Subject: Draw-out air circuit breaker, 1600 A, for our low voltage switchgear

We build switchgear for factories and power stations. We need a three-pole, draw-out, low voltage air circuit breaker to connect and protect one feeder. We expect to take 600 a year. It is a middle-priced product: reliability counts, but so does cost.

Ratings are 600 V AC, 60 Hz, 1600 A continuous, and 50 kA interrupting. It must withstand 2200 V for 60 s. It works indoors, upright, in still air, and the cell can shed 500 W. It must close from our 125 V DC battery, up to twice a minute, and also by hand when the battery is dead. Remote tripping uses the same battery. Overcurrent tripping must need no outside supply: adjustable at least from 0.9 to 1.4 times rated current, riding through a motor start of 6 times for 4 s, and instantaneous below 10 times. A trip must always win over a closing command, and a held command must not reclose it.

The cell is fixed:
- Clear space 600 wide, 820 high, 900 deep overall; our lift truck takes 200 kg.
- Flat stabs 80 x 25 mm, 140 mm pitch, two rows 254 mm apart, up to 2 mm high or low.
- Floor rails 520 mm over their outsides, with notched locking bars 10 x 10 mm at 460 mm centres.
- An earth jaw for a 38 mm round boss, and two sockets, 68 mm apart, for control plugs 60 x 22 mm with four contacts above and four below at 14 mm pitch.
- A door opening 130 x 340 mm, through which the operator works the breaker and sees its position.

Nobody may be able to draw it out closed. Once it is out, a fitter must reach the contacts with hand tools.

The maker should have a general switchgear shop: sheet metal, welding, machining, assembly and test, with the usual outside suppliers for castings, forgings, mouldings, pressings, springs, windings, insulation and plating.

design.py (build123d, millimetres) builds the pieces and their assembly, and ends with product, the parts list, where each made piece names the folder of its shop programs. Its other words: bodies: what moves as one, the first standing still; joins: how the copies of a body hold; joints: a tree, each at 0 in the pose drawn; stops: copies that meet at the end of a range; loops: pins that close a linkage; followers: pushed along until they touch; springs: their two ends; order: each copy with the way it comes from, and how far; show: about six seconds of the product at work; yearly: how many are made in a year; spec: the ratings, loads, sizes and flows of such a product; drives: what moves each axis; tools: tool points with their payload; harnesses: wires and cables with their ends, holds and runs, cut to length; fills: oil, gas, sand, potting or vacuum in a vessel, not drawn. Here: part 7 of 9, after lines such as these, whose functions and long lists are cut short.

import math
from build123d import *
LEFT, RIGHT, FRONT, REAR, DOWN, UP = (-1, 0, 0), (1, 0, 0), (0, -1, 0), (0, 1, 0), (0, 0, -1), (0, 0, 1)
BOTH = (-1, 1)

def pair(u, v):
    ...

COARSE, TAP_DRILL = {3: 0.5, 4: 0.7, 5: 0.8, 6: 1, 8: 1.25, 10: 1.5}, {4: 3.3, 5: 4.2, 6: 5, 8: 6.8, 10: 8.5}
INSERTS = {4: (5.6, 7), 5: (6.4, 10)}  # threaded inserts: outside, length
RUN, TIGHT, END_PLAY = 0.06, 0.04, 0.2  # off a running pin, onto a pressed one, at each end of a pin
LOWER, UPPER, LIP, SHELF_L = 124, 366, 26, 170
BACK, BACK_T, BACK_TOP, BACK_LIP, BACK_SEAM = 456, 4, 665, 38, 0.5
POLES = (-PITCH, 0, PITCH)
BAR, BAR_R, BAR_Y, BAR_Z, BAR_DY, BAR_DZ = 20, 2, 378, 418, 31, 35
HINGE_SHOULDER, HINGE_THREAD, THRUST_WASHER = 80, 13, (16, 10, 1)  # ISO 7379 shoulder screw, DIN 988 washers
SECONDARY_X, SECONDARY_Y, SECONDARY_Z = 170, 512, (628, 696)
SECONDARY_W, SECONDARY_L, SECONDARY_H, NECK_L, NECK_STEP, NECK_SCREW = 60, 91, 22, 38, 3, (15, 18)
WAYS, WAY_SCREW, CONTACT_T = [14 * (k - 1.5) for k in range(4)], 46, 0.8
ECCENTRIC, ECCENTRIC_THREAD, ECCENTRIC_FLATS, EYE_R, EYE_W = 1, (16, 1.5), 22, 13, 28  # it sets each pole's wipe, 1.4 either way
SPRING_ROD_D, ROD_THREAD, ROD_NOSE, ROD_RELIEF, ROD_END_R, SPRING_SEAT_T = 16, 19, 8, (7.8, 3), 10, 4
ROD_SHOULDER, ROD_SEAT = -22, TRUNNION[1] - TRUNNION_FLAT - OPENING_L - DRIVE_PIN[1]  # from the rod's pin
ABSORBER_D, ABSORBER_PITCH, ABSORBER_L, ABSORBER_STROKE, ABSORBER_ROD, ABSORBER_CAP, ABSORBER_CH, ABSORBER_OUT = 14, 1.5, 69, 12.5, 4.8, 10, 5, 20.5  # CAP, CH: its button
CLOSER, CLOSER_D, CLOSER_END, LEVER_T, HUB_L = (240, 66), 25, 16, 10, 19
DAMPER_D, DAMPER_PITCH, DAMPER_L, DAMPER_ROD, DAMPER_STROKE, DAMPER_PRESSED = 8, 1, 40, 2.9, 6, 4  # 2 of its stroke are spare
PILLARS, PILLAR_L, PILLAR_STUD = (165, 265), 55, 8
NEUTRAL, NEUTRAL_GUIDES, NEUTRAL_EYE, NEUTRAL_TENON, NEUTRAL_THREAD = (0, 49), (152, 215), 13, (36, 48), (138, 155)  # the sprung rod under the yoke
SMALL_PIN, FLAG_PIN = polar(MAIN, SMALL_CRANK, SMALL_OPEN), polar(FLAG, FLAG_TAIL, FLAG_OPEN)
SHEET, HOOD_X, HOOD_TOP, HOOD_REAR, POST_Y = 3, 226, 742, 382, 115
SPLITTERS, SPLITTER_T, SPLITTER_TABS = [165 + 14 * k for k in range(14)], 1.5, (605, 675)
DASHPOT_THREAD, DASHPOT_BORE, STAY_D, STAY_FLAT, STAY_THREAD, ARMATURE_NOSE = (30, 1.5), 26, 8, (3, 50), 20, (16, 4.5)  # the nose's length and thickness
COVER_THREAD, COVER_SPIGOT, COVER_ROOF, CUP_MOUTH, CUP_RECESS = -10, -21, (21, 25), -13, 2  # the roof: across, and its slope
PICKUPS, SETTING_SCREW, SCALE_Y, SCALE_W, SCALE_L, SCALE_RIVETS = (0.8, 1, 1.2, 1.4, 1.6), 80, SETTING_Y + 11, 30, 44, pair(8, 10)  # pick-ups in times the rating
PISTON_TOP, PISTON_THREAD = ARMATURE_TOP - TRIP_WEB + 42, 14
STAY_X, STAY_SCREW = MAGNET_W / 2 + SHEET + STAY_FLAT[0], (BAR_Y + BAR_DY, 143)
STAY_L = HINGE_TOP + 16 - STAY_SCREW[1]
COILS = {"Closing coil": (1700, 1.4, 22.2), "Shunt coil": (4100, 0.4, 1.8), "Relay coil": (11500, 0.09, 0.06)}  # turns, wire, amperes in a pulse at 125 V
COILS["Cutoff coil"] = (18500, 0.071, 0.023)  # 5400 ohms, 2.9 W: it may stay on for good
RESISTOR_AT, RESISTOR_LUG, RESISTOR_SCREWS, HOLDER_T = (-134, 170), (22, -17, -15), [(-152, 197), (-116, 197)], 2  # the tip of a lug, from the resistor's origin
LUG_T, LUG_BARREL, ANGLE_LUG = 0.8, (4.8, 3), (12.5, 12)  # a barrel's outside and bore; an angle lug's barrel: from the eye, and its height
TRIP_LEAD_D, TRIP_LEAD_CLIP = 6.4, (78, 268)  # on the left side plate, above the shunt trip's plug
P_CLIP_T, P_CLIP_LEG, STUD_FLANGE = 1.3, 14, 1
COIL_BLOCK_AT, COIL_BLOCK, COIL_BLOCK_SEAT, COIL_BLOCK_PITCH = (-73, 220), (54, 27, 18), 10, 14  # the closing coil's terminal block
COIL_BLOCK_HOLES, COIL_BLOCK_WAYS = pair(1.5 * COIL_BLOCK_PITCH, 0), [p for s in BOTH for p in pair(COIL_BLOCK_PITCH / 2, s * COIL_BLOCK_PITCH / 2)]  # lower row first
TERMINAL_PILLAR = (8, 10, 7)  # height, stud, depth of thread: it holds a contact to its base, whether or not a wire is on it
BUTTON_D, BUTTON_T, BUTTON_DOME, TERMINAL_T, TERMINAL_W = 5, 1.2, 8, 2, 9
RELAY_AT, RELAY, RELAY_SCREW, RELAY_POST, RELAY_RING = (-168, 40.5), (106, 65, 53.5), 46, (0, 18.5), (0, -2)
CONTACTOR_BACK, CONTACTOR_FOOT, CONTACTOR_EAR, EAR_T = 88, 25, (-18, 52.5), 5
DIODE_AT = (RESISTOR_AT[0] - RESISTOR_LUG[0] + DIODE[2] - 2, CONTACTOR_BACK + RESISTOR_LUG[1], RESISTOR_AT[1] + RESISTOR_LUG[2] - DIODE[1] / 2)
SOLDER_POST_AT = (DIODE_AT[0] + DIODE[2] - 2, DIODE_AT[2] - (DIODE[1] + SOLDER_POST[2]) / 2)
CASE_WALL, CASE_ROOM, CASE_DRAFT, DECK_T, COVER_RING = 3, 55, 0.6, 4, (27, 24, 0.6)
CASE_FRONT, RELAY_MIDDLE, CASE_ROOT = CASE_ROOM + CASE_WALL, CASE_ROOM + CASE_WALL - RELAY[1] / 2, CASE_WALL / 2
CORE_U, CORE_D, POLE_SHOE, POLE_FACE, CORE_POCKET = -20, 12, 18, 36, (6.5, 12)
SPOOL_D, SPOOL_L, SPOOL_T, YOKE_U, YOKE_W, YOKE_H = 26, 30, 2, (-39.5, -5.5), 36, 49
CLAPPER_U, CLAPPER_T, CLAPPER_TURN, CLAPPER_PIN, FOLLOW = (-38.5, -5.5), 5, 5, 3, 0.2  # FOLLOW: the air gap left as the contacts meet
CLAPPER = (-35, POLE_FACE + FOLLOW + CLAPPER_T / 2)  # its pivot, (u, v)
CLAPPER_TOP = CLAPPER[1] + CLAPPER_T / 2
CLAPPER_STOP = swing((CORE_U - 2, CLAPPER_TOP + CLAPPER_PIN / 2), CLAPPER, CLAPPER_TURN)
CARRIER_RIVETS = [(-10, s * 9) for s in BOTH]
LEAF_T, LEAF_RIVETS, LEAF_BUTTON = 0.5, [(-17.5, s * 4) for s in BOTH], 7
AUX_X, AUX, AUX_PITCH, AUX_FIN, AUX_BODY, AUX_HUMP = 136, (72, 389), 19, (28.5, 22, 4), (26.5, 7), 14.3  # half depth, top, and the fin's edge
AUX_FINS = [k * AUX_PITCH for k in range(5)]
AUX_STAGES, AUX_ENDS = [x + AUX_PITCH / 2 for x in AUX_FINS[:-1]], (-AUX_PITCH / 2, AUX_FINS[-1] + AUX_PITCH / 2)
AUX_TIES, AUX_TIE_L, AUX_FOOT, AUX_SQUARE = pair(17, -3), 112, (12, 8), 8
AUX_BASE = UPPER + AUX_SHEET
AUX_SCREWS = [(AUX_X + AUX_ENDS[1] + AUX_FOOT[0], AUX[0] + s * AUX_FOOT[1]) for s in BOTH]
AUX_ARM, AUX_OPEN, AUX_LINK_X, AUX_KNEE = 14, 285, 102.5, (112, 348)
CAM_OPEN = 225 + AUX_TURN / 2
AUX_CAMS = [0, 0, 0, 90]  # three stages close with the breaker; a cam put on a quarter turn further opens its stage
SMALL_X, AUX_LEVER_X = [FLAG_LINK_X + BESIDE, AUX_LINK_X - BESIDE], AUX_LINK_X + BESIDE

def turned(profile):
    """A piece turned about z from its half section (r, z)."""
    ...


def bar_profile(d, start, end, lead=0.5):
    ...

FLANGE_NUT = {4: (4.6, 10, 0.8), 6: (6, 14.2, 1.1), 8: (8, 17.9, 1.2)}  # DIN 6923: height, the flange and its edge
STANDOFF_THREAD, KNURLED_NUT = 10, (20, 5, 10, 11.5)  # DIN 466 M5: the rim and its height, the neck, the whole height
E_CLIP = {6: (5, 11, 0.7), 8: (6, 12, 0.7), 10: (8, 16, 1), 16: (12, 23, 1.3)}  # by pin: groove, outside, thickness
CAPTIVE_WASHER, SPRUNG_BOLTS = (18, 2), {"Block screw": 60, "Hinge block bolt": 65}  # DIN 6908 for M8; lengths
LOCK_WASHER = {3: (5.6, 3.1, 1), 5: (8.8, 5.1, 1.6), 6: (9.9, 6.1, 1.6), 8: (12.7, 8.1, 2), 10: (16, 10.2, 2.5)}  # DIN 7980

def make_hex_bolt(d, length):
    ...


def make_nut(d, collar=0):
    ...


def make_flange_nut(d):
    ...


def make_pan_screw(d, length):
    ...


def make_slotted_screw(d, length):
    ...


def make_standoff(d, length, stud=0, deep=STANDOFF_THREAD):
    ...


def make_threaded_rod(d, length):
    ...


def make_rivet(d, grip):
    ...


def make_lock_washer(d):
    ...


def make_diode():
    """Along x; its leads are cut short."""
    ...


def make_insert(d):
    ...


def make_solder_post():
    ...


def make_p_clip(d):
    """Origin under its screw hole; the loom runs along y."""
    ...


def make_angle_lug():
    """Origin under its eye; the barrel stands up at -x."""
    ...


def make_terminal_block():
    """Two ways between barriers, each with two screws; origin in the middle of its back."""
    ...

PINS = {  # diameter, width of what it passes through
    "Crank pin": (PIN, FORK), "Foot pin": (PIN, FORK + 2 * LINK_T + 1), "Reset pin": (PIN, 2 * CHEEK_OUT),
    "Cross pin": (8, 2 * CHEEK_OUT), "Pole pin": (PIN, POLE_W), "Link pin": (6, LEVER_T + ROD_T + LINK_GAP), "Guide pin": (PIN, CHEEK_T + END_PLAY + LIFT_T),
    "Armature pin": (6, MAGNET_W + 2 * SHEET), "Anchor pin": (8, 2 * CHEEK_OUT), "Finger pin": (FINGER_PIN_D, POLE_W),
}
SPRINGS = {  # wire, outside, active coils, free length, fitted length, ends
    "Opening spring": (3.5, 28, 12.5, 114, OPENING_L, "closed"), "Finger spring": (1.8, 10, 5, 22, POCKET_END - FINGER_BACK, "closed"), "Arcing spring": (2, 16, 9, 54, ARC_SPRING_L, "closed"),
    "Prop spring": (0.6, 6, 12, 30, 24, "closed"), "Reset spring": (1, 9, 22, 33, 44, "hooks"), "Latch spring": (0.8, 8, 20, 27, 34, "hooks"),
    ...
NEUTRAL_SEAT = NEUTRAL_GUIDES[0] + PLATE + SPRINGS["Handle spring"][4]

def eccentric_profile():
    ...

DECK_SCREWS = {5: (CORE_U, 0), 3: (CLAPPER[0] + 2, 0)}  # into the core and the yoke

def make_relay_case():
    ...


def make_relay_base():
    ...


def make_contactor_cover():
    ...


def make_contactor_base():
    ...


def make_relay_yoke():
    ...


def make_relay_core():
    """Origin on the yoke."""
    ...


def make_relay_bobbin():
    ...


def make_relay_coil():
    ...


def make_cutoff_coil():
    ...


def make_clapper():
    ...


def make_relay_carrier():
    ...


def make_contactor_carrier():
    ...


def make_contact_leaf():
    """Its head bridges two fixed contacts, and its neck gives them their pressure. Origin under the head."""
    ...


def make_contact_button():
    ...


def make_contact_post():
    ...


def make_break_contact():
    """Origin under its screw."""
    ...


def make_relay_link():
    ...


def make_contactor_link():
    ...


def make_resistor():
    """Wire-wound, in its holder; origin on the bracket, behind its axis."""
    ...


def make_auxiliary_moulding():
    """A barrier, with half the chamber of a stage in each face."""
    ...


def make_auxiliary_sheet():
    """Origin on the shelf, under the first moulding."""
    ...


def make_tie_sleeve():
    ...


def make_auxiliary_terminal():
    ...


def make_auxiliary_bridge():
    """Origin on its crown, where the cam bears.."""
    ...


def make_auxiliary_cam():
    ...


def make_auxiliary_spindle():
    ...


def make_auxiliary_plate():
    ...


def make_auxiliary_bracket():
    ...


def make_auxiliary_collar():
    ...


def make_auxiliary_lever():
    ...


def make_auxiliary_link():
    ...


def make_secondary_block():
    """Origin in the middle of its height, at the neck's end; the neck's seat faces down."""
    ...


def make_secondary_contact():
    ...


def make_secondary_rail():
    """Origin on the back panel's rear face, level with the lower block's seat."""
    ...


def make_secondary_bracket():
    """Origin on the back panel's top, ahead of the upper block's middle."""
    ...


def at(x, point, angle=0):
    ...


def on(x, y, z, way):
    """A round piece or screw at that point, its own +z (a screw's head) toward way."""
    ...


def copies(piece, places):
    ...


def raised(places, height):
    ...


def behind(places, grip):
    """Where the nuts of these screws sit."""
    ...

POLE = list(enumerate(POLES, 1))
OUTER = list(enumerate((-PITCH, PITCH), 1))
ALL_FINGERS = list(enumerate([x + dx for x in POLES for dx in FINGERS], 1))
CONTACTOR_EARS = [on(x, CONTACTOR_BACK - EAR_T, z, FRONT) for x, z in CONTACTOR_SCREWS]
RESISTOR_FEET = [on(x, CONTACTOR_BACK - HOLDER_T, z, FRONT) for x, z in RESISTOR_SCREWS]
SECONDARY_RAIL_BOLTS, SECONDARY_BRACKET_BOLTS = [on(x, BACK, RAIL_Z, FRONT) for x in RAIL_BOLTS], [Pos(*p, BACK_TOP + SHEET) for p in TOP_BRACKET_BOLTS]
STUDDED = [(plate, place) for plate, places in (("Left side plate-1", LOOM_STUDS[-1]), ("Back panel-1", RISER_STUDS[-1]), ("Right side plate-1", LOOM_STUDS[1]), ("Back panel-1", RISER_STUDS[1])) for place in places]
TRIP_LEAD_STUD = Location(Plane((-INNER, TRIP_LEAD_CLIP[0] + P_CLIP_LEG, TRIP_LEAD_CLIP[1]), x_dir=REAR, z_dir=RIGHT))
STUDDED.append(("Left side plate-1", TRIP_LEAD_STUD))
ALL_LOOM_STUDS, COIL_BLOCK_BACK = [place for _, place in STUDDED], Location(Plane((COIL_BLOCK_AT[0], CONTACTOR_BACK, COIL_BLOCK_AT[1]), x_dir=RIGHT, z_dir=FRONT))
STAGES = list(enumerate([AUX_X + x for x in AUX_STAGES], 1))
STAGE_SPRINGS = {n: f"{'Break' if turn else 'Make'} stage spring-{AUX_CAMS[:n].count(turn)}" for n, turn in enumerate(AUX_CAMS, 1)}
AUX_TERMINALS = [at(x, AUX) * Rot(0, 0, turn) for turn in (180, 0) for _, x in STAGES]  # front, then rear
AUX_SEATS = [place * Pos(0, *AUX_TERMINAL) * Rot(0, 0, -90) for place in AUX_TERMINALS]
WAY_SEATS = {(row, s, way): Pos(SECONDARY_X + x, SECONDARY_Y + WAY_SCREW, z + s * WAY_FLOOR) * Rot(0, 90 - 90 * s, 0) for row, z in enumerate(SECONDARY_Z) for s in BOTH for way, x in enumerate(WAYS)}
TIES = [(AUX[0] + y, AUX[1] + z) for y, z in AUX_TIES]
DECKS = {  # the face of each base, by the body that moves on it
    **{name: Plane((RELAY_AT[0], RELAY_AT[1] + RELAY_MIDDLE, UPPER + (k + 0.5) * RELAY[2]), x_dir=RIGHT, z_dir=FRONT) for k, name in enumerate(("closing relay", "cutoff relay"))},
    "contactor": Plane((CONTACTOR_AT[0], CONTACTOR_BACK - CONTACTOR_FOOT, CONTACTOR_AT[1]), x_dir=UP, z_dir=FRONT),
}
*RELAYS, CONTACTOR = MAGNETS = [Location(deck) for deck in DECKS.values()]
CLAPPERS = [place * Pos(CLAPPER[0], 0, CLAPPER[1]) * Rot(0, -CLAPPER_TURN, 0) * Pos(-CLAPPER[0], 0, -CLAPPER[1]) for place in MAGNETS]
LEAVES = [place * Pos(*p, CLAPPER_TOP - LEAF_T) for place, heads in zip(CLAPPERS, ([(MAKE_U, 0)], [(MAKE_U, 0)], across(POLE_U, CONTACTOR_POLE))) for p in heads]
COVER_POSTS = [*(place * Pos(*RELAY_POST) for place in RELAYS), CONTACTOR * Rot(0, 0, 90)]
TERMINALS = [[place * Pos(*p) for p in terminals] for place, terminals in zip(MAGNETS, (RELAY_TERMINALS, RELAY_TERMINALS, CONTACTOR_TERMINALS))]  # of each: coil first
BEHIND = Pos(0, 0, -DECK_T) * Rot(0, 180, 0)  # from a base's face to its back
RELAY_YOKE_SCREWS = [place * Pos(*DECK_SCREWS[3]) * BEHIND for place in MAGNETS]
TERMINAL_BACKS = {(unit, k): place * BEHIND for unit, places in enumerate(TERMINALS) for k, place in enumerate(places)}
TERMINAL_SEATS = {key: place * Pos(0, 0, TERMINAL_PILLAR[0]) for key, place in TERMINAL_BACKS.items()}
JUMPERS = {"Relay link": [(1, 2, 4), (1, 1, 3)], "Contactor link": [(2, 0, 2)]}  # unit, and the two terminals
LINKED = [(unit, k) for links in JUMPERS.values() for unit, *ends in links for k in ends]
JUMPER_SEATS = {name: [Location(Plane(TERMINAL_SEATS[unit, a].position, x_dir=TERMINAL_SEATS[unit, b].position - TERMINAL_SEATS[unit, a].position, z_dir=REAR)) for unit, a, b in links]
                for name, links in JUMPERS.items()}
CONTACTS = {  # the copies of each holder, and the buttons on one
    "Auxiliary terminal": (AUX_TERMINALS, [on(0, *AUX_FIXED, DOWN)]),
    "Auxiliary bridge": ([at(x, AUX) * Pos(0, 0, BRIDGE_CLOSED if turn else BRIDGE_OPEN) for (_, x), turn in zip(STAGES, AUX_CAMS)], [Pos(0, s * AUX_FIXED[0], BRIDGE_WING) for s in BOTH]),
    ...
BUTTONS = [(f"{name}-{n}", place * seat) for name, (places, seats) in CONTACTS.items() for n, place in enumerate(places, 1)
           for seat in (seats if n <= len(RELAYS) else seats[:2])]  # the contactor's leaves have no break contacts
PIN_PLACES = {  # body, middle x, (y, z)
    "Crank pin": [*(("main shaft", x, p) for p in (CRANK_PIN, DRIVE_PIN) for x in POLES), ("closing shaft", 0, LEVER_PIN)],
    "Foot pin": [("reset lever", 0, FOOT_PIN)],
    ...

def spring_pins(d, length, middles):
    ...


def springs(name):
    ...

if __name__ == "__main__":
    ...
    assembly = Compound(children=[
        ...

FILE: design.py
        TRIP_LEAD_STUD * Pos(0, 0, STUD_FLANGE) * make_p_clip(TRIP_LEAD_D),  # Trip lead clip-1
        *copies(make_nut(5), raised(ALL_LOOM_STUDS, STUD_FLANGE + 2 * P_CLIP_T)),  # Loom nut
        Pos(RESISTOR_AT[0], CONTACTOR_BACK, RESISTOR_AT[1]) * make_resistor(),  # Resistor-1
        Pos(*DIODE_AT) * make_diode(),  # Discharge diode-1
        on(SOLDER_POST_AT[0], CONTACTOR_BACK, SOLDER_POST_AT[1], FRONT) * make_solder_post(),  # Solder post-1
        *copies(make_nut(5), behind(RESISTOR_FEET, HOLDER_T + SHEET) + behind(CONTACTOR_EARS, EAR_T + SHEET)),  # Bracket nut
        *copies(make_lock_washer(5), RESISTOR_FEET + CONTACTOR_EARS),  # Bracket lock washer
        *copies(make_pan_screw(5, 12), raised(RESISTOR_FEET, LOCK_WASHER[5][2])),  # Resistor screw
        COIL_BLOCK_BACK * make_terminal_block(),  # Coil terminal block-1
        *copies(make_pan_screw(4, 16), [COIL_BLOCK_BACK * Pos(*p, COIL_BLOCK_SEAT) for p in COIL_BLOCK_HOLES]),  # Terminal block screw
        # relays and contactor
        *copies(make_relay_case(), RELAYS),  # Relay case
        *copies(make_relay_base(), RELAYS),  # Relay base
        *copies(make_slotted_screw(5, 120), [Pos(RELAY_AT[0] + s * RELAY_SCREW, RELAY_AT[1], UPPER + 2 * RELAY[2]) for s in BOTH]),  # Relay screw
        CONTACTOR * make_contactor_cover(),  # Contactor cover-1
        CONTACTOR * make_contactor_base(),  # Contactor base-1
        *copies(make_pan_screw(5, 16), raised(CONTACTOR_EARS, LOCK_WASHER[5][2])),  # Contactor screw
        *copies(make_standoff(4, CASE_ROOM), COVER_POSTS),  # Cover post
        *copies(make_pan_screw(4, 12), [place * BEHIND for place in COVER_POSTS]),  # Cover post screw
        *copies(make_slotted_screw(4, 10), raised(COVER_POSTS, CASE_FRONT)),  # Cover screw
        *copies(make_relay_yoke(), MAGNETS),  # Relay yoke
        *copies(make_lock_washer(3), RELAY_YOKE_SCREWS),  # Relay lock washer
        *copies(make_pan_screw(3, 8), raised(RELAY_YOKE_SCREWS, LOCK_WASHER[3][2])),  # Relay yoke screw
        *copies(make_relay_core(), [place * Pos(CORE_U, 0, SHEET) for place in MAGNETS]),  # Relay core
        *copies(make_pan_screw(5, 16), [place * Pos(*DECK_SCREWS[5]) * BEHIND for place in MAGNETS]),  # Relay core screw
        *copies(make_relay_bobbin(), [place * Pos(CORE_U, 0, POLE_FACE - 2 - SPOOL_L / 2) for place in MAGNETS]),  # Relay bobbin
        *copies(make_relay_coil(), [place * Pos(CORE_U, 0, POLE_FACE - 2 - SPOOL_L + SPOOL_T) for place in (RELAYS[0], CONTACTOR)]),  # Relay coil
        RELAYS[1] * Pos(CORE_U, 0, POLE_FACE - 2 - SPOOL_L + SPOOL_T) * make_cutoff_coil(),  # Cutoff coil-1
        *springs("Cutoff spring"),  # Cutoff spring
        *springs("Relay spring"),  # Relay spring
        *copies(make_clapper(), CLAPPERS),  # Clapper
        *copies(turned(bar_profile(CLAPPER_PIN, 0, YOKE_W, 0.3)), [place * on(u, -YOKE_W / 2, v, REAR) for place, (u, v) in [*zip(MAGNETS, 3 * [CLAPPER]), (CONTACTOR, CLAPPER_STOP)]]),  # Clapper pin
        *copies(make_relay_carrier(), CLAPPERS[:2]),  # Relay carrier
        CLAPPERS[2] * make_contactor_carrier(),  # Contactor carrier-1
        *copies(make_rivet(3, CLAPPER_T + SHEET), [place * Pos(*p, CLAPPER_TOP + SHEET) for place in CLAPPERS for p in CARRIER_RIVETS]),  # Carrier rivet
        *copies(make_contact_leaf(), LEAVES),  # Contact leaf
        *copies(make_rivet(3, LEAF_T + SHEET), [place * Pos(*p, LEAF_T + SHEET) for place in LEAVES for p in LEAF_RIVETS]),  # Leaf rivet
        *copies(make_contact_post(), CONTACTS["Contact post"][0]),  # Contact post
        *copies(make_break_contact(), CONTACTS["Break contact"][0]),  # Break contact
        *copies(make_nut(4), raised(CONTACTS["Break contact"][0], TERMINAL_T)),  # Break contact nut
        *copies(make_contact_button(), [place for _, place in BUTTONS]),  # Contact button
        *copies(make_nut(4), [place for unit in TERMINALS for place in unit[:2]]),  # Coil terminal nut
        *copies(make_standoff(4, *TERMINAL_PILLAR), TERMINAL_BACKS.values()),  # Terminal pillar
        *copies(make_relay_link(), JUMPER_SEATS["Relay link"]),  # Relay link
        *copies(make_contactor_link(), JUMPER_SEATS["Contactor link"]),  # Contactor link
        *copies(make_pan_screw(4, 6), [seat * Pos(0, 0, LUG_T * (key in LINKED)) for key, seat in TERMINAL_SEATS.items()]),  # Relay terminal screw
        # auxiliary switch
        Pos(AUX_X, AUX[0], UPPER) * make_auxiliary_sheet(),  # Auxiliary sheet-1
        *copies(make_auxiliary_moulding(), [at(AUX_X + x, AUX) for x in AUX_FINS]),  # Auxiliary moulding
        *copies(make_tie_sleeve(), [on(AUX_X + AUX_ENDS[0] + END_PLAY, *p, RIGHT) for p in TIES]),  # Tie sleeve
        at(AUX_X + AUX_ENDS[0], AUX) * make_auxiliary_plate(),  # Auxiliary plate-1
        at(AUX_X + AUX_ENDS[1], AUX) * make_auxiliary_bracket(),  # Auxiliary bracket-1
        *copies(make_pan_screw(5, 10), [Pos(*p, AUX_BASE + SHEET) for p in AUX_SCREWS]),  # Auxiliary screw
        *copies(make_threaded_rod(4, AUX_TIE_L), [on(AUX_X + (sum(AUX_ENDS) + AUX_TIE_L) / 2, *p, RIGHT) for p in TIES]),  # Tie rod
        *copies(make_nut(4), [on(AUX_X + x + s * SHEET, *p, (s, 0, 0)) for s, x in zip(BOTH, AUX_ENDS) for p in TIES]),  # Tie nut
        at(AUX_X, AUX, CAM_OPEN) * make_auxiliary_spindle(),  # Auxiliary spindle-1
        *copies(make_auxiliary_cam(), [at(x, AUX, CAM_OPEN + turn) for (_, x), turn in zip(STAGES, AUX_CAMS)]),  # Auxiliary cam
        *copies(make_auxiliary_bridge(), CONTACTS["Auxiliary bridge"][0]),  # Auxiliary bridge
        *springs("Make stage spring"),  # Make stage spring
        *springs("Break stage spring"),  # Break stage spring
        *copies(make_auxiliary_terminal(), AUX_TERMINALS),  # Auxiliary terminal
        *copies(make_angle_lug(), [place * Rot(180, 0, 0) for place in raised(AUX_SEATS[4:], LUG_T)]),  # Angle lug
        *copies(make_pan_screw(4, 6), raised(AUX_SEATS, LUG_T)),  # Lug screw
        *copies(make_nut(4), [place * Rot(0, 0, 90) for place in behind(AUX_SEATS, TERMINAL_T)]),  # Lug nut
        on(AUX_LEVER_X + LEVER_T / 2, *AUX, RIGHT) * make_auxiliary_collar(),  # Auxiliary collar-1
        at(AUX_LEVER_X, AUX, CAM_OPEN) * make_auxiliary_lever(),  # Auxiliary lever-1
        *spring_pins(3, 22, [at(AUX_LEVER_X, AUX, CAM_OPEN)]),  # Auxiliary spring pin
        at(AUX_LINK_X, SMALL_PIN) * make_auxiliary_link(),  # Auxiliary link-1

        # secondary disconnects
        Pos(0, BACK + BACK_T, SECONDARY_Z[0] - NECK_STEP) * make_secondary_rail(),  # Secondary rail-1
        *copies(make_hex_bolt(6, 16), SECONDARY_RAIL_BOLTS),  # Secondary rail bolt
        *copies(make_flange_nut(6), behind(SECONDARY_RAIL_BOLTS, BACK_T + SHEET)),  # Secondary rail nut
        Pos(SECONDARY_X, BACK, BACK_TOP) * make_secondary_bracket(),  # Secondary bracket-1
        *copies(make_hex_bolt(6, 16), SECONDARY_BRACKET_BOLTS),  # Secondary bracket bolt
        *copies(make_flange_nut(6), behind(SECONDARY_BRACKET_BOLTS, SHEET + BACK_T)),  # Secondary bracket nut
        *copies(make_secondary_block(), [Pos(SECONDARY_X, SECONDARY_Y, z) * Rot(0, turn, 0) for z, turn in zip(SECONDARY_Z, (0, 180))]),  # Secondary block
        *copies(make_insert(4), WAY_SEATS.values()),  # Terminal insert
        *copies(make_insert(5), [on(SECONDARY_X + u, SECONDARY_Y + v, z + s * NECK_STEP, (0, 0, s)) for z, s in zip(SECONDARY_Z, BOTH) for u, v in pair(*NECK_SCREW)]),  # Neck insert
        *copies(make_pan_screw(5, 16), [on(SECONDARY_X + u, SECONDARY_Y + v, z + s * (NECK_STEP + SHEET), (0, 0, s)) for z, s in zip(SECONDARY_Z, BOTH) for u, v in pair(*NECK_SCREW)]),  # Neck screw
        *copies(make_secondary_contact(), WAY_SEATS.values()),  # Secondary contact
        *copies(make_pan_screw(4, 8), raised(WAY_SEATS.values(), CONTACT_T)),  # Terminal screw
    ])


# ---------------------------------------------------------------- product
GREY, BLACK, ZINC, SILVER = "#7d898d paint", "#23272d paint", "zinc steel", "#c9b98f metal"
FIBRE, PHENOLIC = "#b39a74 plastic", "#1e1e21 plastic"
MADE = [  # material, finish, pieces
    ("mild steel S235", GREY, "Base, Skid, Lever socket, Right side plate, Left side plate, Shaft boss, End boss, Lower shelf, Upper shelf, Back panel, Trip hanger, Contactor bracket, Escutcheon bracket, "
     "Escutcheon spine, Shunt frame, Secondary rail, Secondary bracket, Release lever, Interlock lever, Release hub"),
    ("mild steel S235", "#8b9c9c paint", "Solenoid cap"),
    ("ductile iron", "#8b9c9c paint", "Solenoid housing"),
    ("mild steel S235", ZINC, "Bar seat, Right hood post, Left hood post, Hood angle, Switch bracket, Solenoid core, Shunt core, Shunt plunger, Auxiliary link, Flag link, Relay yoke, Relay core, Clapper"),
    ("mild steel S235", "blackened steel", "Auxiliary lever, Auxiliary collar, Auxiliary plate, Auxiliary bracket, Auxiliary spindle"),
    ("mild steel S235", "#8f8c7c metal", "Plunger"),
    ("mild steel S235", "#c4b078 metal", "Bar strap, Trip collar, Trip stay"),
    ("structural steel S355", "#c4b078 metal", "Chute stay"),
    ("mild steel S235", "blackened steel", "Right cheek, Left cheek, Trip boss, Top block, Yoke block, Yoke cheek, Spring seat, Small crank, Main collar, Trip bar, Handle bearing, Armature, Neutral guide"),
    ("structural steel S355", "blackened steel", "Pole crank, Closing lever, Plunger lever, Lever hub, Lift bar, Handle crank, Shaft steady, Steady bar, Absorber plate"),
    ("wear steel 450 HB", "blackened steel", "Lift yoke"),
    ("steel C45", "blackened steel", "Toggle link, Closing link, Reset lever, Trunnion, Spring rod, Upper link spacer, Lower link spacer, Prop spindle, Neutral rod, Index bush"),
    ("steel C45", ZINC, "Release shaft, Handle shaft, Cross pin, Link pin, Guide pin, Armature pin, Anchor pin, Crank stop, Lift stud, Plunger pin, Stop stud, Flag spindle"),
    ("alloy steel 42CrMo4", ZINC, "Closing shaft, Crank pin, Foot pin, Reset pin, Yoke stud, Clamp plate"),
    ("bearing steel 100Cr6", "blackened steel", "Trip shaft"),
    ("steel C45", "#96684a metal", "Main shaft"),
    ("case-hardening steel 16MnCr5", "steel", "Latch, Prop, Knee pin, Latch roller, Yoke roller"),
    ("steel DC01", ZINC, "Splitter, Panel clip, Foot shim"),
    ("steel DC01", "#29323d paint", "Face plate, Face clip"),
    ("spring steel", "steel", ", ".join(SPRINGS)),
    ("spring steel", "#8f8c7c metal", "Comb spring"),
    ("stainless steel 304", "stainless steel", "Retainer, Timing lever"),
    ("stainless steel 303", "stainless steel", "Shunt rod"),
    ("electrical steel M400-50A", "blackened steel", "Trip magnet"),
    ("aluminium A356", BLACK, "Escutcheon, Handle"),
    ("aluminium 5052-H32", BLACK, "Trip frame"),
    ("aluminium 5052-H32", "aluminium", "Nameplate, Coil plate, Setting scale"),
    ("aluminium 6061-T6", "aluminium", "Magnet cleat"),
    ("copper ETP", SILVER, "Cluster finger, Main finger, Fixed block, Hinge block, Blade, Contact block"),
    ("copper ETP", "#8f8c7c metal", "Stud, Earth bar, Earth contact"),
    ("copper ETP", "copper", "Series turn, Arc runner, Arc horn"),
    ("copper CuCr1Zr", "copper", "Arcing arm"),
    ("copper CuCr1Zr", SILVER, "Finger pin, Pole pin"),  # braids take the current past them
    ("silver contact AgNi", "silver", "Finger tip, Main tip, Contact button"),
    ("tungsten-copper contact", "#9c8778 metal", "Arcing tip"),
    ("phosphor bronze", SILVER, "Secondary contact, Contact leaf"),
    ("brass C260", "#8f8c7c metal", "Auxiliary terminal, Auxiliary bridge, Break contact"),
    ("brass C360", "brass", "Solenoid tube, Residual button, Shunt guide, Dashpot cover, Dashpot cup, Dashpot rod, Dashpot piston, Contact post, Eccentric"),
    ("brass C260", "#b9b6a8 metal", ", ".join(JUMPERS)),
    ("phosphor bronze", "bronze", "Valve disc"),
    ("silver contact AgC", "silver", "Hinge shim"),
    ("copper winding", "#3a2a20 paint", ", ".join(COILS)),
    ("insulation winding", "#8a9a6a plastic", "Coil tube"),
    ("G10 laminate", "#8a9a6a plastic", "Coil flange, Relay carrier, Contactor carrier, Arcing spacer, Auxiliary sheet"),
    ("silicone", "#a5482f plastic", "Coil pad"),
    ("PBT-GF30 V0", PHENOLIC, "Shunt bobbin, Relay bobbin"),
    ("bakelite", PHENOLIC, "Pole base, Stud plate, Magnet liner, Contactor base, Auxiliary cam"),
    ("bakelite", "#2b2c31 plastic", "Relay case, Contactor cover, Auxiliary moulding"),
    ("bakelite", "#3b3d46 plastic", "Secondary block"),
    ("BMC", "#8a3324 plastic", "Pushrod"),
    ("pultruded GRP", "#a8805a plastic", "Pole bar, Stay bar, Arcing stop"),
    ("phenolic laminate", PHENOLIC, "Bar barrier, Shaft sleeve, Middle sleeve, End sleeve, Tie sleeve, Relay base"),
    ("GPO-3 laminate", FIBRE, "Front panel, Side barrier, Phase barrier"),
    ("GPO-3 laminate", "#4a3c34 plastic", "Panel liner, Rear sheet, Chute rail"),
    ("GPO-3 laminate", "#a9a8a0 plastic", "Chute cheek, Chute wall, Muffler"),
    ("felt", "#b8b4a8 felt", "Dashpot wiper"),
    ("ABS", "#6fae88 plastic", "Flag"),
    ("acrylic", "clear", "Window pane"),
    ("ABS", "#a04a48 plastic", "Release button"),
    ("structural steel S355", "blackened steel", "Long hub"),
    ("electrical steel M400-50A", "blackened steel", "Armature stack"),
]
STANDARD = {  # screws that have neither a lock washer nor a locking nut are set with thread-locking compound
    "ISO4017 M4x16": "Stay screw, Striker screw", "ISO4017 M4x45": "Stack bolt", "ISO4017 M5x10": "Post bolt, Shunt screw", f"ISO4017 M5x{SETTING_SCREW}": "Setting screw", "ISO4017 M6x12": "Pillar bolt",
    "ISO4017 M6x16": "Rail bolt, Yoke bolt, Chute stay bolt, Stud plate bolt, Secondary rail bolt, Secondary bracket bolt",
    "ISO4017 M6x20": "Panel bolt, Bearing bolt, Escutcheon screw, Absorber plate bolt", "ISO4017 M6x35": "Strap bolt, Chute lock screw",
    "ISO4017 M8x16": "Trip frame bolt", "ISO4017 M8x20": "Seat bolt, Earth bolt, Horn lug bolt", "ISO4017 M8x25": "Foot bolt",
    "ISO4017 M10x20": "Top bolt, Steady bolt", "ISO4017 M10x30": "Turn bolt", "ISO4017 M10x35": "Joint bolt",
    "ISO4762 M6x16": "Runner screw, Top block screw", "ISO4762 M8x20": "Earth screw, Cap screw", "ISO4762 M10x25": "Solenoid screw", "ISO4762 M10x45": "Core bolt",
    "ISO7045 M3x8": "Relay yoke screw, Coil plate screw", "ISO7045 M3x16": "Switch screw",
    "ISO7045 M4x6": "Nameplate screw, Lug screw, Relay terminal screw", "ISO7045 M4x8": "Terminal screw, Switch bracket screw", "ISO7045 M4x12": "Cover post screw", "ISO7045 M4x16": "Trip bar screw, Terminal block screw",
    "ISO7045 M5x10": "Magnet screw, Face screw, Auxiliary screw", "ISO7045 M5x12": "Resistor screw",
    "ISO7045 M5x16": "Cheek screw, Muffler screw, Neck screw, Relay core screw, Contactor screw", "ISO7045 M6x25": "Horn screw", "ISO7045 M6x20": "Chute screw",
    "ISO4032 M4": "Stay nut, Tie nut, Coil terminal nut, Striker nut, Break contact nut, Lug nut", "ISO4032 M5": "Setting nut, Loom nut, Bracket nut", "ISO4032 M6": "Panel nut, Chute lock nut",
    "ISO4032 M3": "Switch nut", "ISO4035 M8x1": "Damper nut", "ISO4035 M14x1.5": "Absorber nut", "ISO4035 M16x1.5": "Eccentric nut", "ISO7040 M6": "Piston nut", "ISO7040 M8": "Hinge nut", "ISO7040 M10": "Rod nut, Neutral nut",
    "DIN466 M5": "Setting knob", "ISO7089 M8": "Shoulder washer",
    "ISO7089 M5": "Setting washer", "ISO7089 M6": "Escutcheon washer, Panel washer", "ISO7089 M10": "Solenoid washer, Top washer, Neutral washer", f"ROD M4x{AUX_TIE_L}": "Tie rod", "ISO2338 3x36": "Clapper pin",
    "RIVET 3x3.5": "Leaf rivet", "RIVET 3x4.5": "Scale rivet", "RIVET 3x8": "Carrier rivet", "RIVET 5x6": "Hood rivet",
    "DIN6799 5": "Flag clip", "DIN6799 8": "Knee pin clip, Neutral clip", "ORING 22x2": "Dashpot seal",
}
BRONZE = ("sintered bronze SINT-A50, oil-soaked", "bronze")
ABSORBER_AS_SOLD = "industrial shock absorber M14 x 1.5, stroke 12.5, 20 N m"
DAMPER_AS_SOLD = "miniature shock absorber M8 x 1, stroke 6, 3 N m, return spring 5 N"
SWITCH_AS_SOLD = "snap-action microswitch, V3 size, pin plunger, normally open, 0.6 A at 125 V DC"
FLANGE_NUTS = {4: (1.5, "Trip bar nut"), 6: (3.8, "Horn nut, Stud plate nut, Secondary rail nut, Secondary bracket nut, Escutcheon nut, Absorber plate nut"), 8: (7.9, "Foot nut, Trip frame nut, Earth nut, Horn lug nut")}
UNITS = [  # as sold, material, finish, grams, pieces
    ("flanged sintered bush 30 x 38 x 20, flange 46 x 4", *BRONZE, 70, "Main bush"),
    ("flanged sintered bush 25 x 32 x 20, flange 39 x 3.5", *BRONZE, 50, "Closing bush"),
    ("flanged sintered bush 16 x 22 x 16, flange 28 x 3", *BRONZE, 24, "Handle bush"),
    ("flanged PTFE-lined wrapped bush 16 x 18 x 12, flange 24 x 1", "bronze", "bronze", 7, "End bush"),
    ("drawn cup needle bearing HK1210, 12 x 16 x 10", "bearing steel 100Cr6", "bright steel", 4.6, "Trip bearing"),
    ("drawn cup needle bearing HK1015, 10 x 14 x 15", "bearing steel 100Cr6", "bright steel", 6, "Roller bearing"),
    ("hardened dowel pin 10 m6 x 30, steel, ISO 8734", "bearing steel 100Cr6", "bright steel", 18, "Roller pin"),
    (ABSORBER_AS_SOLD, "steel", "blackened steel", 57, "Absorber body"),
    (ABSORBER_AS_SOLD, "hardened steel", "chrome", 7.2, "Absorber rod"),
    ("PTFE-lined wrapped bush 10 x 12 x 6", "bronze", "bronze", 1.6, "Prop bush"),
    ("PTFE-lined wrapped bush 10 x 12 x 10", "bronze", "bronze", 2.6, "Yoke bush"),
    (DAMPER_AS_SOLD, "steel", "blackened steel", 11, "Damper body"),
    (DAMPER_AS_SOLD, "hardened steel", "chrome", 1, "Damper rod"),
    (SWITCH_AS_SOLD, "PBT-GF30 V0", "black plastic", 6, "Cutoff switch"),
    (SWITCH_AS_SOLD, "PBT-GF30 V0", "black plastic", 0.1, "Switch button"),
    ("shoulder screw ISO 7379 10 f9 x 80, M8, class 12.9", "alloy steel 42CrMo4", "blackened steel", 63, "Hinge bolt"),
    ("slotted shoulder screw DIN 923 M5 x 2, shoulder 7, steel 5.8", "mild steel S235", ZINC, 3.4, "Retainer screw"),
    ("shim washer DIN 988 10 x 16 x 1", "spring steel", "bright steel", 1, "Thrust washer"),
    ("shim washers DIN 988 12 x 18, packed to 1 mm", "steel DC01", "bright steel", 1.1, "Trip shim"),
    ("shim washers DIN 988 30 x 42, packed to 1 mm", "steel DC01", "bright steel", 5.3, "Main shim"),
    ("shim washers 10.5 x 30, packed to 1 mm", "steel DC01", "bright steel", 4.9, "Top shim"),
    ("spring lock washer M6, DIN 7980, square section, 6.1 x 9.9 x 1.6", "spring steel", ZINC, 0.6, "Yoke lock washer, Top block lock washer, Chute lock washer"),
    ("spring lock washer M8, DIN 7980, square section, 8.1 x 12.7 x 2", "spring steel", ZINC, 1.1, "Cap lock washer"),
    ("spring lock washer M10, DIN 7980, square section, 10.2 x 16 x 2.5", "spring steel", ZINC, 2.3, "Core lock washer, Steady lock washer"),
    ("spring lock washer M5, DIN 7980, square section, 5.1 x 8.8 x 1.6", "spring steel", ZINC, 0.5, "Post lock washer, Shunt lock washer, Bracket lock washer"),
    ("spring lock washer M3, DIN 7980, square section, 3.1 x 5.6 x 1", "spring steel", ZINC, 0.1, "Relay lock washer"),
    *((f"serrated flange nut M{d}, class 8, zinc plated" + ", DIN 6923" * (d > 4), "steel, class 8", ZINC, grams, names) for d, (grams, names) in FLANGE_NUTS.items()),
    ("large plain washer M6, ISO 7093, 6.4 x 18 x 1.6", "mild steel S235", ZINC, 2.8, "Piston washer"),
    ("weld stud M5 x 10, ISO 13918 PT, steel 4.8", "mild steel S235", "copper plated steel", 1.4, "Loom stud"),
    *((f"hexagon screw with captive conical washer DIN 6900-5, M8 x {length}, class 8.8", "steel, class 8.8", ZINC, 9 + length // 3, name) for name, length in SPRUNG_BOLTS.items()),
    ("knurled bond-in insert M4, hole 5.6, 7 long", "brass C360", "brass", 0.8, "Terminal insert"),
    ("knurled bond-in insert M5, hole 6.4, 10 long", "brass C360", "brass", 1.2, "Neck insert"),
    ("nylon P-clip 6.4 mm, band 10 wide, M5", "PA6", "black plastic", 0.7, "Trip lead clip"),
    ("nylon P-clip 7.9 mm, band 10 wide, M5", "PA6", "black plastic", 0.8, "Supply loom clip"),
    ("nylon P-clip 11.1 mm, band 10 wide, M5", "PA6", "black plastic", 1, "Signal loom clip"),
    ("crimp ring terminal M4, bare, bent 90 degrees, 1.5-2.5 mm2", "copper", "#b9b6a8 metal", 1.2, "Angle lug"),
    ("male-female hexagon standoff M4 x 8 + 10, 7 across flats, tinned brass", "brass C360", "#b9b6a8 metal", 3.2, "Terminal pillar"),
    ("barrier terminal block, 2 ways, double row, M4 screws, pitch 14, 600 V, 30 A", "bakelite", "black plastic", 32, "Coil terminal block"),
    ("tubular cable lug 35 mm2, M8, tinned", "copper", "#b9b6a8 metal", 16, "Horn lug"),
    ("tubular cable lug 35 mm2, M10, tinned", "copper", "#b9b6a8 metal", 17, "Return lug"),
    ("nylon shoulder bush 10 x 12 x 7, flange 18 x 2", "PA6", "black plastic", 0.6, "Lead bush"),
    ("slotted spring pin ISO 8752 8 x 50, heavy duty, 42.76 kN", "spring steel", "steel", 11, "Pole crank spring pin"),
    ("slotted spring pin ISO 8752 10 x 40, heavy duty, 70.16 kN", "spring steel", "steel", 15, "Hub spring pin"),
    ("slotted spring pin ISO 8752 5 x 40, heavy duty, 17.54 kN", "spring steel", "blackened steel", 3.7, "Small crank spring pin, Collar spring pin, Handle spring pin"),
    ("slotted spring pin ISO 8752 5 x 28, heavy duty, 17.54 kN", "spring steel", "steel", 2.6, "Handle crank spring pin"),
    ("slotted spring pin ISO 8752 4 x 20, heavy duty, 11.24 kN", "spring steel", "steel", 1.2, "Release pin, Trip spring pin"),
    ("slotted spring pin ISO 8752 3 x 22, heavy duty, 6.32 kN", "spring steel", "blackened steel", 0.7, "Auxiliary spring pin"),
    ("disc spring DIN 2093 B, 20 x 10.2 x 0.8, free height 1.35, drawn pressed to 1.0, 660 N", "spring steel", "blackened steel", 1.5, "Hinge washer"),
    ("conical spring washer DIN 6796 M10, drawn flat", "spring steel", ZINC, 6.5, "Conical washer"),
    ("open grommet for a 16 hole in 5 plate, bore 12", "rubber EPDM", "black rubber", 1.5, "Grommet"),
    ("open grommet for a 20 hole in 5 plate, bore 16", "rubber EPDM", "black rubber", 1.9, "Loom grommet"),
    ("slotted pan head screw ISO 1580 M5 x 120, steel 4.8", "mild steel S235", ZINC, 16, "Relay screw"),
    ("slotted pan head screw ISO 1580 M4 x 10, steel 4.8", "mild steel S235", ZINC, 1.5, "Cover screw"),
    ("hexagon standoff M4 x 55, female-female, 7 across flats, brass", "brass C360", "brass", 17, "Cover post"),
    ("male-female hexagon standoff M6 x 55 + 8, 10 across flats, steel", "mild steel S235", ZINC, 36, "Escutcheon pillar"),
    ("wire-wound resistor 2.2 ohm 50 W in holder", "ceramic", "#6b7a7c paint", 90, "Resistor"),
    ("rectifier diode P600M, 1000 V, 6 A, 400 A surge", "epoxy", "black plastic", 1.7, "Discharge diode"),
    ("insulated stand-off solder terminal, M4 stud, 12 high", "melamine", "#4a3c34 plastic", 2, "Solder post"),
]
pieces = {name: {"folder": name.lower().replace(" ", "_"), "material": material, "finish": finish} for material, finish, names in MADE for name in names.split(", ")}
pieces |= {name: {"bought": size} for size, names in STANDARD.items() for name in names.split(", ")}
pieces |= {f"{name} clip": {"bought": f"DIN6799 {E_CLIP[d][0]}"} for name, (d, _) in PINS.items()}
pieces |= {name: {"bought": sold, "material": material, "finish": finish, "grams": grams} for sold, material, finish, grams, names in UNITS for name in names.split(", ")}
pieces["Comb spring"]["flexible"] = pieces["Splitter"]["set"] = True
pieces["Dashpot seal"]["material"] = "rubber NBR"
pieces["Lug screw"]["finish"] = pieces["Tie rod"]["finish"] = pieces["Tie nut"]["finish"] = "blackened steel"
pieces["Hood rivet"]["finish"] = "#8f7f62 metal"
pieces["Shunt screw"]["finish"] = pieces["Solenoid screw"]["finish"] = pieces["Solenoid washer"]["finish"] = GREY
pieces["Seat bolt"]["finish"] = pieces["Strap bolt"]["finish"] = pieces["Bar strap"]["finish"]


def thread(male, d, start, end, pitch=None):
    return {"male": male, "d": d, "pitch": pitch or COARSE[d], "from": start, "to": end}


pieces["Spring rod"]["threads"] = [thread(True, 10, (0, 0, ROD_SEAT - ROD_RELIEF[1]), (0, 0, ROD_SEAT - ROD_THREAD))]
pieces["Trip stay"]["threads"] = [thread(True, 8, (0, 0, STAY_L - STAY_THREAD), (0, 0, STAY_L))]
pieces["Stay bar"]["threads"] = [thread(False, 8, (x + STAY_X, 0, -BAR / 2), (x + STAY_X, 0, BAR / 2)) for x in POLES]
pieces["Dashpot cover"]["threads"] = [thread(True, DASHPOT_THREAD[0], (0, 0, 0), (0, 0, COVER_THREAD), DASHPOT_THREAD[1])]
pieces["Dashpot cup"]["threads"] = [thread(False, DASHPOT_THREAD[0], (0, 0, -CUP_RECESS), (0, 0, COVER_THREAD - 0.5), DASHPOT_THREAD[1])]
pieces["Dashpot rod"]["threads"] = [thread(True, 6, (0, 0, PISTON_TOP), (0, 0, PISTON_TOP - PISTON_THREAD))]
pieces["Absorber body"]["threads"] = [thread(True, ABSORBER_D, (0, 0, -3), (0, 0, 0.4 * ABSORBER_D - ABSORBER_L), ABSORBER_PITCH)]
for size, (_, nuts) in FLANGE_NUTS.items():
    for nut_name in nuts.split(", "):
        pieces[nut_name]["threads"] = [thread(False, size, (0, 0, 0), (0, 0, FLANGE_NUT[size][0]))]
pieces["Damper body"]["threads"] = [thread(True, DAMPER_D, (0, 0, -1), (0, 0, 1 - DAMPER_L), DAMPER_PITCH)]
pieces["Hinge bolt"]["threads"] = [thread(True, 8, (0, 0, -HINGE_SHOULDER), (0, 0, -HINGE_SHOULDER - HINGE_THREAD))]
pieces["Retainer screw"]["threads"] = [thread(True, 5, (0, 0, 0), (0, 0, -7))]
pieces["Solder post"]["threads"] = [thread(True, 4, (0, 0, 0), (0, 0, -5))]
pieces["Neutral rod"]["threads"] = [thread(True, 10, *((0, 0, z - NEUTRAL_SEAT) for z in NEUTRAL_THREAD))]
pieces["Loom stud"]["threads"] = [thread(True, 5, (0, 0, 2), (0, 0, 10))]
for insert, size in (("Terminal insert", 4), ("Neck insert", 5)):
    pieces[insert]["threads"] = [thread(False, size, (0, 0, 0), (0, 0, -INSERTS[size][1]))]
for bolt_name, bolt_length in SPRUNG_BOLTS.items():
    pieces[bolt_name]["threads"] = [thread(True, 8, (0, 0, -3), (0, 0, CAPTIVE_WASHER[1] - bolt_length))]
pieces["Eccentric"]["threads"] = [thread(True, ECCENTRIC_THREAD[0], (0, 0, eccentric_profile()[0][1]), (0, 0, 3 - EYE_W / 2), ECCENTRIC_THREAD[1])]
pieces["Escutcheon pillar"]["threads"] = [thread(True, 6, (0, 0, 0), (0, 0, -PILLAR_STUD)), thread(False, 6, (0, 0, PILLAR_L), (0, 0, PILLAR_L - STANDOFF_THREAD))]
pieces["Terminal pillar"]["threads"] = [thread(True, 4, (0, 0, 0), (0, 0, -TERMINAL_PILLAR[1])), thread(False, 4, (0, 0, TERMINAL_PILLAR[0]), (0, 0, TERMINAL_PILLAR[0] - TERMINAL_PILLAR[2]))]
pieces["Relay screw"]["threads"] = [thread(True, 5, (0, 0, -82), (0, 0, -120))]
pieces["Cover screw"]["threads"] = [thread(True, 4, (0, 0, 0), (0, 0, -10))]
pieces["Cover post"]["threads"] = [thread(False, 4, (0, 0, end), (0, 0, end - s * STANDOFF_THREAD)) for s, end in zip(BOTH, (0, CASE_ROOM))]


def some(name, *numbers):
    return [f"{name}-{n}" for n in numbers]


def every(name, count):
    return some(name, *range(1, count + 1))


def share(name, n, each):
    """The copies that belong to the n-th pole or unit."""
    return some(name, *range((n - 1) * each + 1, n * each + 1))


def nth(n, names):
    return [f"{name}-{n}" for name in names.split(", ")]


def buttons(*holders):
    return [f"Contact button-{n}" for n, (holder, _) in enumerate(BUTTONS, 1) if holder in holders]


def loom_studs(plate):
    return [f"Loom stud-{n}" for n, (carrier, _) in enumerate(STUDDED, 1) if carrier == plate]


def leaves(*numbers):
    return [copy for n in numbers for copy in (f"Contact leaf-{n}", *buttons(f"Contact leaf-{n}"), *share("Leaf rivet", n, 2))]


CLAPPER_UNITS = [  # number, moving body, base, cover, carrier, leaves, fixed contacts
    *((n, name, f"Relay base-{n}", f"Relay case-{n}", f"Relay carrier-{n}", [n], share("Contact post", n, 2)) for n, name in enumerate(list(DECKS)[:2], 1)),
    (3, "contactor", *nth(1, "Contactor base, Contactor cover, Contactor carrier"), [3, 4], share("Contact post", 2, 4)),
]
CLAPPER_COILS = {1: nth(1, "Relay coil, Relay spring"), 2: nth(1, "Cutoff coil, Cutoff spring"), 3: nth(2, "Relay coil, Relay spring")}
bodies = {
    "frame": ["Base-1"],
    "handle": nth(1, "Handle, Handle spring pin, Handle shaft, Handle crank, Handle crank spring pin, Yoke stud, Yoke roller, Yoke bush, Stop stud"),  # the roller turns on its stud
    "neutral rod": nth(1, "Neutral rod, Neutral clip, Neutral washer, Neutral nut"),
    "damper": ["Damper rod-1"],
    "cutoff switch": ["Switch button-1"],
    "lift bar": nth(1, "Lift bar, Lift yoke"),
    "plunger": nth(1, "Plunger, Plunger pin"),
    "closing shaft": nth(1, "Closing shaft, Closing lever, Index bush, Plunger lever, Long hub, Lift stud") + every("Lever hub", 3) + every("Hub spring pin", 4),
    "main shaft": ["Main shaft-1", *every("Pole crank", 3), *every("Pole crank spring pin", 3), *every("Small crank", 2), *every("Small crank spring pin", 2), *every("Shaft sleeve", 4), "Middle sleeve-1", *every("End sleeve", 2),
                   *every("Main collar", 2), *every("Collar spring pin", 2)],
    "upper link": [*some("Toggle link", 1, 2), "Upper link spacer-1", "Knee pin-1", *every("Knee pin clip", 2)],
    "closing link": ["Closing link-1"],
    "lower link": [*some("Toggle link", 3, 4), "Lower link spacer-1"],
    "reset lever": nth(1, "Reset lever, Latch roller, Roller bearing, Roller pin"),  # the roller turns on its needles
    "prop": ["Prop spindle-1", *every("Prop", 2)],
    "trip shaft": nth(1, "Trip shaft, Latch, Trip bar") + every("Trip bar screw", 4) + every("Trip bar nut", 4) + every("Trip collar", 2) + every("Trip spring pin", 3),
    "shunt plunger": nth(1, "Shunt plunger, Shunt rod"),
    "release": nth(1, "Release shaft, Release lever, Interlock lever, Release button") + every("Release hub", 2) + every("Release pin", 2),
    "flag": ["Flag-1"],
    "flag link": ["Flag link-1"],
    "auxiliary spindle": nth(1, "Auxiliary spindle, Auxiliary lever, Auxiliary collar, Auxiliary spring pin") + every("Auxiliary cam", 4),
    "auxiliary link": ["Auxiliary link-1"],
    **{f"bridge {n}": [f"Auxiliary bridge-{n}", STAGE_SPRINGS[n], *buttons(f"Auxiliary bridge-{n}")] for n, _ in STAGES},
    **{name: [f"Clapper-{n}", plate, *share("Carrier rivet", n, 2), *leaves(*numbers)] for n, name, _, _, plate, numbers, _ in CLAPPER_UNITS},
    **{f"pushrod {n}": nth(n, "Pushrod, Eccentric, Eccentric nut") for n, _ in POLE},
    **{f"arm {n}": share("Blade", n, 2) + nth(n, "Contact block, Main tip, Arcing stop, Hinge bolt, Shoulder washer, Hinge nut") + share("Hinge washer", n, 2) + share("Hinge washer", n + 3, 2)
       + share("Thrust washer", n, 2) + share("Hinge shim", n, 2) + share("Arcing spacer", n, 2) for n, _ in POLE},
    **{f"arcing arm {n}": [f"Arcing arm-{n}", f"Arcing tip-{n + 3}"] for n, _ in POLE},
    **{f"main finger {n}": nth(n, "Main finger, Finger tip") for n, _ in ALL_FINGERS},
    **{f"trunnion {n}": [f"Trunnion-{n}"] for n, _ in OUTER},
    **{f"spring rod {n}": nth(n, "Spring rod, Spring seat, Rod nut") for n, _ in OUTER},
    **{f"absorber {n}": [f"Absorber rod-{n}"] for n, _ in OUTER},
    **{f"armature {n}": nth(n, "Armature, Armature stack, Striker screw, Striker nut") for n, _ in POLE},
    **{f"timing lever {n}": [f"Timing lever-{n}"] for n, _ in POLE},
    **{f"piston {n}": nth(n, "Dashpot rod, Dashpot piston, Valve disc, Piston washer, Instant spring, Piston nut") + [f"Piston washer-{n + 3}"] for n, _ in POLE},
}
for pin_name, pin_places in PIN_PLACES.items():  # a clipped pin is free to turn in both its members
    for number, (pin_body, _, _) in enumerate(pin_places, 1):
        bodies[pin_body] += nth(number, f"{pin_name}, {pin_name} clip")

SIDES = ["Left side plate-1", "Right side plate-1"]
ALL_BARS = ["Stay bar-1", *every("Pole bar", 3)]
joins = [
    *([side, other, "weld"] for side in SIDES for other in nth(1, "Base, Lower shelf, Upper shelf, Back panel")),  # MIG fillets
    *(["Base-1", other, "weld"] for other in ("Skid-1", "Skid-2", "Lever socket-1", "Back panel-1")),
    *([f"Shaft boss-{n}", side, "weld"] for n, side in enumerate(SIDES, 1)),
    ["End boss-1", SIDES[1], "weld"],
    *([f"Loom stud-{n}", plate, "weld"] for n, (plate, _) in enumerate(STUDDED, 1)),  # stud welds
    ["Release hub-1", "Interlock lever-1", "weld"], ["Release hub-2", "Release lever-1", "weld"],
    *([hanger, "Lower shelf-1", "weld"] for hanger in every("Trip hanger", 2)),
    ["Contactor bracket-1", "Upper shelf-1", "weld"],
    *([f"Lever hub-{n}", lever, "weld"] for n, lever in enumerate(2 * ["Closing lever-1"] + ["Plunger lever-1"], 1)), ["Long hub-1", "Plunger lever-1", "weld"],
    ["Lift yoke-1", "Lift bar-1", "weld"],
    *([*nth(n, "Armature stack, Armature"), "weld"] for n, _ in POLE),  # TIG; all of the stack's beads lie on its underside, so they close no turn round the flux
    *([clip, "Face plate-1", "weld"] for clip in every("Face clip", 2)),  # spot welds
    *([*nth(n, "Finger tip, Main finger"), "braze"] for n, _ in ALL_FINGERS),
    *([other, f"Contact block-{n}", "braze"] for n, _ in POLE for other in (f"Main tip-{n}", *share("Blade", n, 2))),
    *([f"Arcing tip-{n + k}", f"{name}-{n}", "braze"] for n, _ in POLE for k, name in ((0, "Arc runner"), (3, "Arcing arm"))),
    *([*nth(n, "Main bush, Shaft boss"), "press"] for n in (1, 2)),
    *([f"{name}-{n}", plate, how] for name, how in (("Yoke block", "weld"), ("Crank stop", "press")) for n, _ in OUTER for plate in share("Yoke cheek", n, 2)),
    *([bush, f"{hand} cheek-1", "press"] for n, hand in enumerate(("Left", "Right"), 1) for bush in nth(n, "Closing bush, Trip bearing, Prop bush")),
    ["Trip boss-1", "Left cheek-1", "weld"], ["Trip boss-2", "Right cheek-1", "weld"], *([steady, "Steady bar-1", "weld"] for steady in every("Shaft steady", 2)),
    *([*nth(1, two), "press"] for two in ("End bush, End boss", "Roller bearing, Latch roller", "Roller pin, Reset lever", "Residual button, Solenoid core", "Shunt rod, Shunt plunger")),
    ["Handle bush-1", "Escutcheon-1", "press"], ["Handle bush-2", "Handle bearing-1", "press"], ["Flag spindle-1", "Escutcheon-1", "press"],
    *([f"Toggle link-{n}", f"{'Upper' if n < 3 else 'Lower'} link spacer-1", "press"] for n in range(1, 5)),
    *([prop, "Prop spindle-1", "press"] for prop in every("Prop", 2)),
    *([insert, f"Secondary block-{n}", "glue"] for n in (1, 2) for insert in share("Terminal insert", n, 8) + share("Neck insert", n, 2)),
    *([*nth(1, two), "press"] for two in ("Lift stud, Closing lever", "Plunger pin, Plunger", "Yoke stud, Handle crank", "Stop stud, Handle crank", "Yoke bush, Yoke roller", "Solenoid tube, Solenoid cap", "Shunt guide, Shunt frame",
                                          "Shunt core, Shunt guide", "Handle spring pin, Handle", "Handle crank spring pin, Handle crank", "Auxiliary spring pin, Auxiliary lever")),
    *([pin, "Main shaft-1", "press"] for pin in every("Pole crank spring pin", 3) + every("Small crank spring pin", 2) + every("Collar spring pin", 2)),
    *([pin, "Closing shaft-1", "press"] for pin in every("Hub spring pin", 4)),
    *([pin, "Trip shaft-1", "press"] for pin in every("Trip spring pin", 3)),
    *([pin, "Release shaft-1", "press"] for pin in every("Release pin", 2)),
    *([f"Arcing stop-{n}", blade, "glue"] for n, _ in POLE for blade in share("Blade", n, 2)),  # epoxy; it only keeps the rod from sliding
    *([barrier, bar, "glue"] for barrier in every("Bar barrier", 4) for bar in ALL_BARS),
    *([base, bar, "glue"] for base in every("Pole base", 3) for bar in ALL_BARS),
    *([plate, side, "stake"] for n, _ in POLE for plate in share("Splitter", n, len(SPLITTERS)) for side in share("Chute cheek", n, 2)),
    ["Panel nut-1", "Left hood post-1", "weld"], ["Panel nut-2", "Right hood post-1", "weld"],
    *([*nth(n, "Chute lock nut, Chute stay"), "weld"] for n, _ in POLE), *([nut, "Contactor bracket-1", "weld"] for nut in every("Bracket nut", 4)),
    *(["Discharge diode-1", other, "solder"] for other in nth(1, "Resistor, Solder post")),
    ["Window pane-1", "Escutcheon-1", "glue"], *([*nth(n, "Dashpot rod, Dashpot piston"), "solder"] for n, _ in POLE),
    *([*nth(n, two), "glue"] for n, _ in POLE for two in ("Magnet liner, Trip magnet", "Dashpot wiper, Dashpot cover")),
    *([*nth(1, two), "glue"] for two in ("Lead bush, Solenoid housing", "Release button, Interlock lever")),
    *([other, "Coil tube-1", "glue"] for other in ("Closing coil-1", *every("Coil flange", 2))), ["Shunt coil-1", "Shunt bobbin-1", "glue"],  # varnish
    *([other, f"Relay bobbin-{n}", "glue"] for n, *_ in CLAPPER_UNITS for other in (CLAPPER_COILS[n][0], f"Relay core-{n}")),  # varnish
    *([f"Clapper pin-{n}", f"Relay yoke-{min(n, 3)}", "press"] for n in range(1, 5)),
    *([f"Contact button-{n}", holder, "solder"] for n, (holder, _) in enumerate(BUTTONS, 1)),  # silver solder
]


def hinge(name, carrier, x, point, axis=LEFT, **more):
    """About -x, a positive turn lifts a member's front and moves its top back."""
    return {"name": name, "type": "hinge", "on": carrier, "moves": name, "at": [x, *point], "axis": axis, **more}


def slide(name, carrier, point, axis, **more):
    return {"name": name, "type": "slide", "on": carrier, "moves": name, "at": point, "axis": axis, **more}


def loop(a, b, x, point):
    return {"between": [a, b], "at": [x, *point], "axis": RIGHT}


LATCHED = {"reset lever": 0}
